**Ring display tray**

**Who and why**
- Independent jewellers want a small counter tray that shows finger rings standing upright. Customers pick rings out and put them back all day.
- The shops already own square and rectangular trays. This one needs another outline, but trays must still stand edge to edge in a group without gaps.

**What it must do**
- Take rings of 17 to 24 mm outside diameter, with bands 1 to 6 mm wide, without adjustment.
- Show at least four 24 mm rings at once, all facing the same way.
- Leave at least a third of every ring's height in view.
- Keep a 6 g ring in place when the tray is turned upside down.
- Need at least 0.3 N to draw a ring out, so that a sleeve does not dislodge it.
- Allow one-handed use: the tray stays down when a ring is drawn out.
- Whatever holds the rings stays in the tray under a 10 N pull.

**Limits**
- Fits in a 120 mm square and is at most 18 mm high, without rings.
- At most 80 g empty, so that ten trays and their packing go in a 1 kg parcel.

**Surroundings**
- Heated shops, with seasonal changes in humidity; fingerprints and hand cream, wiped off with a damp cloth.
- Nothing may scratch or tarnish plated rings.
- Pale, natural look.

**Volume and cost**
- 5,000 a year, in lots of 500.
- Factory cost at most €6.

**Maker**
- A woodware firm that saws, turns, routes, bends, sands, glues and sprays. Its suppliers cover moulded plastics, sheet metal, castings, textiles, upholstery, foam, laser cutting and printing.

## Design

**One holder for bands of 1 to 6 mm**

The range of bands decides the layout. A plain slot has to be 6 mm wide for the widest band. Buried 10 mm deep in it, a 1 mm band has 5 mm of play and can lean by about 27° (5/10). It also falls out when the tray is turned over. The holder therefore has to close on each band by itself.

Soft padding does this. One choice is a single foam block with a slit and a cover tucked into it. The cover then has to follow the slit down and up again, and a ring drawn out drags on it unless it is also glued inside the slit. I prefer two separate padded rolls, side by side in a pocket. Each cover goes round its own core and is fixed underneath, and the crease between the rolls is the holder. A ring goes in with its band along the crease and its head up.

At rest the crease should be shut. I make each pocket 15.5 mm wide, which gives each roll 7.75 mm. With 0.5 mm of cover on both sides, 6.75 mm is left for the core. A core 7.5 mm wide when free is squeezed by 0.75 mm, or 10%. Beech may move about 1.5% across the grain in a year, which is 0.2 mm over the pocket, and the squeeze absorbs that.

A 6 mm band pushes each core back another 3 mm, to 3.75 mm, half its free width. In a 12 mm pocket the room for each core would fall from 5 mm to 2 mm, where soft foam stiffens steeply. So the pocket stays at 15.5 mm.

**How hard to pinch**

The foam must hold a ring against a sleeve, yet let a hand draw it out. I choose a fine-celled polyurethane sponge that presses with about 30 kPa at 25% squeeze. A 1 mm band squeezes the cores by only 17%, which in proportion gives 20 kPa. With friction of 0.5 and a buried flank of 19 mm² on a thin band, the grip is 2 × 0.5 × 0.020 × 19 = 0.38 N. A soft sponge of 8 kPa would give 0.15 N at best, half of what is asked. A 6 g ring weighs 0.06 N, so by this estimate it stays in upside down.

That flank is the drawn 20 mm ring's, of 1.2 mm wire. A 17 mm ring of 1 mm wire buries only about 14 mm² and gets 0.28 N, just short of the 0.3 N asked. The sponge therefore has to be firmer than the one chosen: about 40 kPa would give 0.37 N, and 3.5 N on the widest bands.

Even the chosen sponge raises the pull on wide bands. A 6 mm band squeezes the cores by half, which in proportion gives 60 kPa. With a signet's flank of 44 mm² the pull is 2 × 0.5 × 0.060 × 44 = 2.6 N, and more where the sponge stiffens. Wide bands go in harder too.

A pull in an outer pocket would tip a bare tray at 0.69 × 45/(45 + 29) = 0.42 N. Six pads of micro-suction foam, 16 mm across, therefore hold the base to the counter. I ask for a grade that holds about 10 kPa on glass, or 2 N a pad. The tray would tip about the far pair of pads, and the near pair, 69 mm away, keeps it down up to (2 × 2 × 69 + 0.7 × 35)/(29 + 35) = 4.7 N.

**How deep to bury the ring**

The pocket floor stops the ring; a band wider than about 3 mm stops a little higher, on the glued undersides of the covers. At 10 mm deep, a 17 mm ring shows 7 mm, or 41%, and a 24 mm ring shows 14 mm. At 12 mm deep the small ring would show only 29%, below the third that is asked. A much shallower pocket would leave less flank to grip and less height to keep the ring upright.

The roll is 9.6 mm high and sits on 0.3 mm of glue, so its crown ends 0.1 mm below the wood. Its top corners are rounded to 3 mm. Together, two rolls make a 6 mm wide mouth that leads even the widest band into the crease.

**Rows in an outline that tiles**

A round tray leaves gaps in a group. Triangles tile, but in one with 120 mm sides, three rows at the spacing I need leave the third only about 4 mm long. A hexagon tiles and gives a long middle row with a shorter one on each side. Six radial pockets would also suit a hexagon, but the rings would face different ways, so the rows are parallel.

The middle pocket is 76 mm long and takes three 24 mm rings (72 mm). Each outer pocket is 42.5 mm long and takes one. The rows are 29 mm apart, which leaves 13.5 mm of wood between pockets and 23 mm between two 6 mm bands for fingers.

The hexagon is drawn 106 mm across corners and is 91.8 mm across flats. That leaves about 9.1 mm of wood outside the short pockets and 10 mm from the pocket corners to the slanting sides.

Mass keeps the tray from growing. The base has about 84.6 cm³ of wood, so at 0.72 g/cm³ it weighs 61 g. Covers and foam add about 9 g and the pads at most 1 g, which makes 71 g. At 120 mm across corners the tray would weigh about 93 g, and at 18 mm thick with the same pockets about 87 g. Both are over the limit. A 15 mm panel with a 5 mm floor it is.

**Making it for the price**

The base is beech: pale, and presentable under clear lacquer, where MDF would need its edges filled and painted. The cost aim asks for one set-up, so pockets, outline and top edges are all cut from above on the router. The pocket corners have a 2.5 mm radius, which a cutter under 5 mm in diameter can follow. The grain runs along the pockets, so the narrow walls beside them are long-grained. Sanding breaks the bottom edge, and sprayed lacquer lets the wood be wiped.

The covers are 0.5 mm cream polyurethane faux leather. It is smooth against plating, wipes clean and costs less than hide. Each is a flat strip 33.8 mm wide, die-cut 75.5 or 42 mm long and wrapped by hand. A flat wrap needs no sewing, as long as the ends stay open. They sit below the rim, 0.25 mm from the wood, and are notched on the wall side to follow the pocket corners.

The cores are cut from 8 mm sponge sheet with a band knife, with 1.8 mm bevels along the top. Both lengths, 73 and 39.5 mm, share one section, and straight cuts need no moulds. Their square ends stop 1.5 mm short of the pocket ends, where the corner radii have all but run out.

Panel, sponge sheet, faux leather and hot melt are bought as stock. The only bought fittings are the six self-adhesive pads, 0.8 mm thick, one towards each corner of the base.

**Putting the rolls in**

Each cover is wrapped round its core, and its edges overlap by 5 mm underneath, where they are glued. The outer layer of the lap comes from the crease side. A ring being drawn out therefore pulls on the layer that is glued to the floor, and no edge faces the ring.

The lacquer cures first. Then a bead of hot melt goes along one side of the pocket floor, and the first roll, 8.5 mm wide when free, drops in against the wall. The second gets its own bead and is thumbed down the first one's round shoulder. A flat block levels the pair while the glue sets. I use hot melt because fresh white glue may tarnish rings. The crease stays free of glue.

Last, the pads are stuck to the lacquer underneath. Their liners stay on until the tray is set out in the shop.

**Check against the brief**

- Outline and grouping: met. The hexagon tiles, with only small openings at the 1 mm rounded corners.
- Size: met, at 105.7 × 91.8 × 15.8 mm with pads.
- Mass: met, at about 71 g with pads. Beech 10% denser would add 6 g and make 77 g; finished trays are to be weighed.
- Bands of 1 to 6 mm: they fit by the sizes; the push needed for the widest is to be tested.
- Four 24 mm rings, facing one way: met, with room for five.
- A third in view: met for a ring pushed home; the worst is 41%.
- Upside down: 0.28 N at worst against 0.06 N by estimate; to be tested.
- At least 0.3 N to draw out: missed by estimate on the smallest ring, at 0.28 N; the drawn thin ring takes 0.38 N. The sponge must go up to about 40 kPa, and pulls on 1 mm bands must confirm the grade.
- Tray stays down: on a smooth counter the pads hold against 4.7 N by estimate, where a 6 mm band takes 2.6 N or more, and at least 3.5 N with the firmer sponge; to be tested with 6 mm bands, also after the pads have been soiled and wiped. The pads don't grip cloth or rough wood, and there the need is missed, as all but the thinnest bands need a finger on the tray: a 2 mm band already takes about 2 × 0.5 × 0.028 × 19 = 0.53 N, and an outer pocket tips at about 0.42 N. The jewellers are still to be asked whether they have such counters; if so, the base needs another fixing than these pads.
- 10 N on the holder: to be tested. A short roll has about 5.1 × 42 = 214 mm² of glue face, so the stress is 0.05 MPa if the glue covers it.
- Scratching and tarnish: smooth covers and hot melt serve this; to be tested with plated rings.
- Pale look: met by beech and cream faux leather.
- Wiped clean: the lacquered wood and the crowns of the rolls can be wiped, but the creases and the open ends of the rolls are not sealed; to be tested with hand cream and a damp cloth.
- Cost: not costed; prices for lots of 500 have to be added up against the €6 before release. One router set-up, flat covers and cut foam serve it; the fine-celled sponge and the pads add to it.

One weak spot remains. The squeezed foam may push a ring back up a little after it is let go. It is then held by friction alone and stands less deep, so samples with wide bands come first.

design.py (build123d, millimetres) builds the pieces and their assembly, and ends with product, the parts list, where each made piece names the folder of its shop programs. Its other words: bodies: what moves as one, the first standing still; joins: how the copies of a body hold; joints: a tree, each at 0 in the pose drawn; stops: copies that meet at the end of a range; order: each copy with the way it comes from, and how far; show: about six seconds of the product at work; prop: only held or worked on; bends: pressed aside as the other moves; yearly: how many are made in a year; spec: the ratings, loads, sizes and flows of such a product.

FILE: design.py
"""Hexagonal ring display tray: a routed hardwood base with three pockets, each filled by two padded rolls."""
from math import cos, radians, sqrt

from build123d import *


# Base
ACROSS_CORNERS = 106
THICKNESS = 15
CORNER_R = 1
EDGE_BREAK = 0.5
LONG_POCKET = 76
SHORT_POCKET = 42.5
POCKET_WIDTH = 15.5
POCKET_R = 2.5
RIM_BREAK = 0.2
POCKET_PITCH = 29
POCKET_DEPTH = 10  # a ring pushed home stands on the floor with half of it showing
FLOOR = THICKNESS - POCKET_DEPTH
SHORT_ROWS = (-POCKET_PITCH, POCKET_PITCH)

# Cores: plain sponge strip with eased shoulders, at its free size
CORE_WIDTH, CORE_HEIGHT = 7.5, 8  # the room in a fitted cover is 0.75 narrower: 10% squeeze shuts the crease
CORE_BEVEL = 1.8
CORE_GAP = 1.5  # a core's square end stops short of the pocket's round corner, under the cover

# Covers, as fitted
COVER = 0.5
LAP, LAP_GLUE = 5, 0.1  # the strip's edges overlap under the core
HEEL_R = 1
SHOULDER_R = 3
END_GAP = 0.25  # between a cover's open end and the wood
SIDE_GAP = 0.1  # where that end runs out of the pocket's corner
CORE_SEAT = 2 * COVER + LAP_GLUE
ROLL_WIDTH = POCKET_WIDTH / 2
ROLL_HEIGHT = CORE_SEAT + CORE_HEIGHT + COVER
FLOOR_GLUE = 0.3  # hot melt under each roll, which brings its crown to 0.1 under the wood's face

# Pads, bought: micro-suction foam discs that hold the tray to a smooth counter
PADS, PAD_D, PAD_THICKNESS = 6, 16, 0.8
PAD_REACH = 40  # from the middle of the tray towards each corner

# Rings on show, which the tray only holds; the stones are drawn plain
THIN_RING_D, THIN_WIRE = 20, 1.2
BEZEL_D, BEZEL_HEIGHT, BEZEL_TOP = 3.8, 2.8, 12.2
SIGNET_D, SIGNET_BORE, SIGNET_EDGE_R = 22.5, 18.5, 0.6
SHANK_WIDTH, SHOULDER_WIDTH = 2, 5
PLATE, PLATE_TOP = 1.5, 12
HEART_NOTCH, HEART_LOBE, HEART_SIDE, HEART_FLANK, HEART_TIP = (0, 3.7), (3.5, 4.7), (5.6, 0.5), (3.5, -3.4), (0, -6.2)
FLUTES, FLUTE_LENGTH, FLUTE_INNER_R, FLUTE_OUTER_R = 32, 9, 0.05, 0.7
OVAL_LENGTH, OVAL_WIDTH, OVAL_R = 15.5, 10.5, 4.5
OVAL_CROWN_R, OVAL_PLATE = 17, 1.3  # the oval face is arched over the finger
OVAL_SHOULDER, OVAL_NECK, OVAL_BAND_TOP = (10, 6.6), (7.5, 9.7), 11  # the band's outline from its widest up to under the stone
RIB_TAPER, RIB_STATIONS = 0.25, (0.5, 4.5, 8.5)  # a rib's width for each mm from the stone
GROOVE_START, GROOVE_END, GROOVE_ANGLE = (4, 11.6), (10.1, 6.5), 105  # the V-groove in each shoulder
LARGE_STONE, SMALL_STONE, STONE_DEPTH = 3, 1.4, 0.6
THIN_POSE, HEART_POSE, OVAL_POSE = (3, 10), (1, 1), (0, 4)
RING_LIFT = 25


def make_base():
    with BuildPart() as base:
        with BuildSketch() as outline:
            RegularPolygon(ACROSS_CORNERS / 2, 6)
            fillet(outline.vertices(), CORNER_R)
        extrude(amount=THICKNESS)
        chamfer(base.edges().filter_by(Plane.XY), EDGE_BREAK)  # routed on top, sanded underneath
        with BuildSketch(Plane.XY.offset(THICKNESS)):
            RectangleRounded(LONG_POCKET, POCKET_WIDTH, POCKET_R)
            with Locations([(0, y) for y in SHORT_ROWS]):
                RectangleRounded(SHORT_POCKET, POCKET_WIDTH, POCKET_R)
        extrude(amount=-POCKET_DEPTH, mode=Mode.SUBTRACT)
        chamfer(base.faces().sort_by(Axis.Z)[-1].inner_wires().edges(), RIM_BREAK)
    return base.part


def make_core(pocket):
    """The foam strip, drawn a few tenths into the flanks of its cover, on which it presses."""
    with BuildPart() as core:
        with BuildSketch(Plane.YZ) as section:
            Rectangle(CORE_WIDTH, CORE_HEIGHT, align=(Align.CENTER, Align.MIN))
            chamfer(section.vertices().group_by(Axis.Y)[-1], CORE_BEVEL)
        extrude(amount=pocket / 2 - CORE_GAP, both=True)
    return core.part


def wrap_line():
    """The middle of the cover's thickness, from the lap's inner edge round the core to its outer edge; +y faces the wall."""
    t = COVER / 2
    side, inner, top = ROLL_WIDTH / 2 - t, CORE_SEAT - t, ROLL_HEIGHT - t
    lap_end, heel, shoulder = ROLL_WIDTH / 2 - HEEL_R, HEEL_R - t, SHOULDER_R - t
    with BuildLine() as wrap:
        FilletPolyline((lap_end - LAP, inner), (side, inner), (side, top), (-side, top), (-side, t), (lap_end, t),
                       radius=(heel, shoulder, shoulder, heel + inner - t))
    return wrap.wire()


def make_cover(pocket):
    """A flat strip of faux leather, wrapped round the core and lapped under it; its open ends follow the pocket's corners."""
    with BuildPart() as room:
        with BuildSketch(), Locations((0, -ROLL_WIDTH / 2)):
            RectangleRounded(pocket - 2 * END_GAP, POCKET_WIDTH - 2 * SIDE_GAP, POCKET_R)
        extrude(amount=ROLL_HEIGHT)
    with BuildPart() as cover:
        sleeve = Shell.extrude(Plane.YZ.offset(-pocket / 2) * wrap_line(), (pocket, 0, 0))
        thicken((sleeve & room.part).faces(), COVER / 2, both=True)
    return cover.part


def make_thin_ring():
    with BuildPart() as ring:
        Torus((THIN_RING_D - THIN_WIRE) / 2, THIN_WIRE / 2, rotation=(90, 0, 0))
        with BuildSketch(Plane.XY.offset(BEZEL_TOP)):
            Circle(BEZEL_D / 2)
        extrude(amount=-BEZEL_HEIGHT)
        with Locations((0, 0, BEZEL_TOP)):
            Hole(LARGE_STONE / 2, STONE_DEPTH)
    return ring.part


def signet_band(outline):
    """A band of that outline round the finger, which widens from its shank to its shoulders."""
    with BuildPart() as band:
        with BuildSketch(Plane.YZ):
            with BuildLine():
                ThreePointArc((SHANK_WIDTH / 2, -PLATE_TOP), (SHANK_WIDTH / 2, 0), (SHOULDER_WIDTH / 2, PLATE_TOP))
                Polyline((SHOULDER_WIDTH / 2, PLATE_TOP), (0, PLATE_TOP), (0, -PLATE_TOP), (SHANK_WIDTH / 2, -PLATE_TOP))
            make_face()
            mirror(about=Plane.YZ)
        extrude(amount=SIGNET_D, both=True)
        with BuildSketch(Plane.XZ):
            add(outline)
            Circle(SIGNET_BORE / 2, mode=Mode.SUBTRACT)
        extrude(amount=SHOULDER_WIDTH, both=True, mode=Mode.INTERSECT)
        fillet(band.edges().filter_by(GeomType.LINE, reverse=True), SIGNET_EDGE_R)
    return band.part


def oval_face():
    """Round ribs that fan out from the stone, side by side, make an arched oval plate."""
    crown_axis = PLATE_TOP - OVAL_CROWN_R
    ribs = []
    for angle in [(k + 0.5) * 360 / FLUTES for k in range(FLUTES)]:
        with BuildPart() as rib:
            for reach in RIB_STATIONS:
                crest = crown_axis + sqrt(OVAL_CROWN_R ** 2 - (reach * cos(radians(angle))) ** 2)
                with BuildSketch(Rot(0, 0, angle) * Pos(reach, 0, crest - OVAL_PLATE) * Rot(0, 90, 0)):
                    SlotOverall(2 * OVAL_PLATE, RIB_TAPER * reach)
            loft()
        ribs.append(rib.part)
    with BuildPart() as face:
        add(ribs)
        with Locations((0, 0, crown_axis)):
            Cylinder(OVAL_CROWN_R - OVAL_PLATE, 2 * OVAL_LENGTH, rotation=(90, 0, 0), mode=Mode.SUBTRACT)
        with BuildSketch():
            RectangleRounded(OVAL_LENGTH, OVAL_WIDTH, OVAL_R)
        extrude(amount=2 * PLATE_TOP, mode=Mode.INTERSECT)
    return face.part


def make_oval_ring():
    """The shoulders rise into the arched face, and a V-groove runs from the face down each of them."""
    with BuildSketch() as outline:
        with BuildLine():
            CenterArc((0, 0), SIGNET_D / 2, -90, 90)
            Spline((SIGNET_D / 2, 0), OVAL_SHOULDER, OVAL_NECK, (0, OVAL_BAND_TOP), tangents=((0, 1), (-1, 0)))
            mirror(about=Plane.YZ)
        make_face()
    band, face = signet_band(outline.sketch), oval_face()
    start, end = (Vector(x, 0, z) for x, z in (GROOVE_START, GROOVE_END))
    with BuildPart() as groove:
        with BuildSketch(Plane(start, x_dir=(0, 1, 0), z_dir=end - start)):
            Triangle(b=SHOULDER_WIDTH, c=SHOULDER_WIDTH, A=GROOVE_ANGLE, align=(Align.CENTER, Align.MAX), rotation=180)
        extrude(amount=(end - start).length)
    with BuildPart() as ring:
        add([band, face])
        with PolarLocations(0, 2):
            add(groove.part, mode=Mode.SUBTRACT)
        with Locations((0, 0, PLATE_TOP)):
            Hole(SMALL_STONE / 2, STONE_DEPTH)
    return ring.part


def make_heart_ring():
    """A flat heart with sunburst flutes on a round band."""
    band = signet_band(Circle(SIGNET_D / 2))
    with BuildPart() as ring:
        add(band)
        with BuildSketch(Plane.XY.offset(PLATE_TOP)):
            with BuildLine():
                ThreePointArc(HEART_NOTCH, HEART_LOBE, HEART_SIDE)
                ThreePointArc(HEART_SIDE, HEART_FLANK, HEART_TIP)
                mirror(about=Plane.YZ)
            make_face()
        extrude(amount=PLATE, dir=(0, 0, -1))
        with Locations((0, 0, PLATE_TOP)):
            with PolarLocations((SMALL_STONE + FLUTE_LENGTH) / 2, FLUTES):
                Cone(FLUTE_INNER_R, FLUTE_OUTER_R, FLUTE_LENGTH, rotation=(0, 90, 0), mode=Mode.SUBTRACT)
            Hole(SMALL_STONE / 2, STONE_DEPTH)
    return ring.part


def make_stone(d):
    with BuildPart() as stone:
        Cylinder(d / 2, STONE_DEPTH, align=(Align.CENTER, Align.CENTER, Align.MAX))
        with BuildSketch():
            RegularPolygon(0.48 * d, 8)
        extrude(amount=d / 8, taper=55)
    return stone.part


def make_pad():
    with BuildPart() as pad:
        Cylinder(PAD_D / 2, PAD_THICKNESS, align=(Align.CENTER, Align.CENTER, Align.MIN))
    return pad.part


def roll_places(*rows):
    return [Pos(0, y, PAD_THICKNESS + FLOOR + FLOOR_GLUE) * Rot(0, 0, turn) * Pos(0, ROLL_WIDTH / 2, 0) for y in rows for turn in (180, 0)]


def ring_place(row, d, lean, turn):
    """A ring pushed home: its band stands on the pocket's floor."""
    return Pos(0, row, PAD_THICKNESS + FLOOR) * Rot(-lean, 0, 0) * Pos(0, 0, d / 2) * Rot(0, -turn, 0)


if __name__ == "__main__":
    thin = ring_place(0, THIN_RING_D, *THIN_POSE)
    heart = ring_place(-POCKET_PITCH, SIGNET_D, *HEART_POSE)
    oval = ring_place(POCKET_PITCH, SIGNET_D, *OVAL_POSE)
    assembly = Compound(children=[
        Pos(0, 0, PAD_THICKNESS) * make_base(),  # Base-1
        *[place * Pos(0, 0, CORE_SEAT) * make_core(LONG_POCKET) for place in roll_places(0)],  # Long core
        *[place * make_cover(LONG_POCKET) for place in roll_places(0)],  # Long cover
        *[place * Pos(0, 0, CORE_SEAT) * make_core(SHORT_POCKET) for place in roll_places(*SHORT_ROWS)],  # Short core
        *[place * make_cover(SHORT_POCKET) for place in roll_places(*SHORT_ROWS)],  # Short cover
        *[Rot(0, 0, k * 360 / PADS) * Pos(PAD_REACH, 0, 0) * make_pad() for k in range(PADS)],  # Pad
        thin * make_thin_ring(),  # Thin ring-1
        heart * make_heart_ring(),  # Heart ring-1
        oval * make_oval_ring(),  # Oval ring-1
        thin * Pos(0, 0, BEZEL_TOP) * make_stone(LARGE_STONE),  # Large stone-1
        *[place * Pos(0, 0, PLATE_TOP) * make_stone(SMALL_STONE) for place in (heart, oval)],  # Small stone
    ])

# Each pocket: the first roll, 8.5 wide when free, drops onto its bead of glue against a wall; the second is thumbed
# down the first one's round shoulder onto its own bead; then a ring goes in the crease.
UP = [0, 0, 1]
CREAM = "#f8f5ec leather"
joins, joints, stops, bends, order, bodies = [], [], [], [], [{"put": ["Base-1"]}], {"tray": ["Base-1"]}
for y, size, copies, body, ring, stone in [
        (0, "Long", (1, 2), "thin ring", "Thin ring-1", "Large stone-1"),
        (-POCKET_PITCH, "Short", (1, 2), "heart ring", "Heart ring-1", "Small stone-1"),
        (POCKET_PITCH, "Short", (3, 4), "oval ring", "Oval ring-1", "Small stone-2")]:
    for k in copies:
        core, cover, roll = f"{size} core-{k}", f"{size} cover-{k}", f"{size} roll {k}"
        joins += [[cover, core, "glue"], [cover, "Base-1", "glue"]]  # underneath only; crown and crease stay free
        bends += [[cover, ring]]  # the band dents the cover into the foam; the cover is drawn without the dent
        order += [{"group": roll, "steps": [{"put": [core]}, {"put": [cover], "in_place": "wound"}]},
                  {"put": [f"@{roll}"], "from": UP, "travel": THICKNESS}]
    bodies[body] = [ring, stone]
    # A ring goes in anywhere along the crease, down to the floor; both covers, pressed by their cores, hold it by friction
    joints += [{"name": f"lift {body}", "type": "slide", "on": "tray", "moves": body, "at": [0, y, PAD_THICKNESS + THICKNESS], "axis": UP,
                "range": [0, RING_LIFT], "loose": True, "holds_by": [ring, cover]}]
    stops += [{"joint": f"lift {body}", "at": 0, "between": [ring, "Base-1"]}]
# The pads stick to the lacquered underside by their own adhesive
pads = [f"Pad-{k + 1}" for k in range(PADS)]
joins += [[pad, "Base-1", "glue"] for pad in pads]
order += [{"put": [pad], "from": [0, 0, -1], "travel": THICKNESS} for pad in pads]
order += [{"put": bodies[joint["moves"]], "from": UP, "travel": RING_LIFT} for joint in joints]

product = {
    "name": "Hexagonal ring display tray",
    "yearly": 5000,
    "pieces": {
        "Base": {"folder": "base", "material": "beech", "finish": "beech"},
        # Fine-celled polyurethane sponge, about 30 kPa at 25% squeeze: it holds a ring with about 0.4 to 2.6 N
        "Long core": {"folder": "long_core", "material": "foam", "finish": "dark grey foam"},
        "Short core": {"folder": "short_core", "material": "foam", "finish": "dark grey foam"},
        "Long cover": {"folder": "long_cover", "material": "leather", "finish": CREAM},  # polyurethane faux leather
        "Short cover": {"folder": "short_cover", "material": "leather", "finish": CREAM},
        "Pad": {"bought": "self-adhesive micro-suction foam pad, 16 mm across, 0.8 mm thick", "material": "foam",
                "finish": "dark grey foam"},
        **{name: {"bought": f"{kind} finger ring with its stone", "material": "stainless steel 316", "finish": "gold", "prop": True}
           for name, kind in (("Thin ring", "solitaire"), ("Heart ring", "signet"), ("Oval ring", "signet"))},
        **{name: {"bought": f"{kind} finger ring with its stone", "material": "glass", "finish": "white", "prop": True}
           for name, kind in (("Large stone", "solitaire"), ("Small stone", "signet"))},
    },
    "bodies": bodies,
    "joins": joins,
    "joints": joints,
    "stops": stops,
    "bends": bends,
    "order": order,
    "show": [{"move": {joint["name"]: lift}, "seconds": 1} for lift in (RING_LIFT, 0) for joint in joints],
    "spec": {"size": [ACROSS_CORNERS, 92, None], "grams": 71},
}
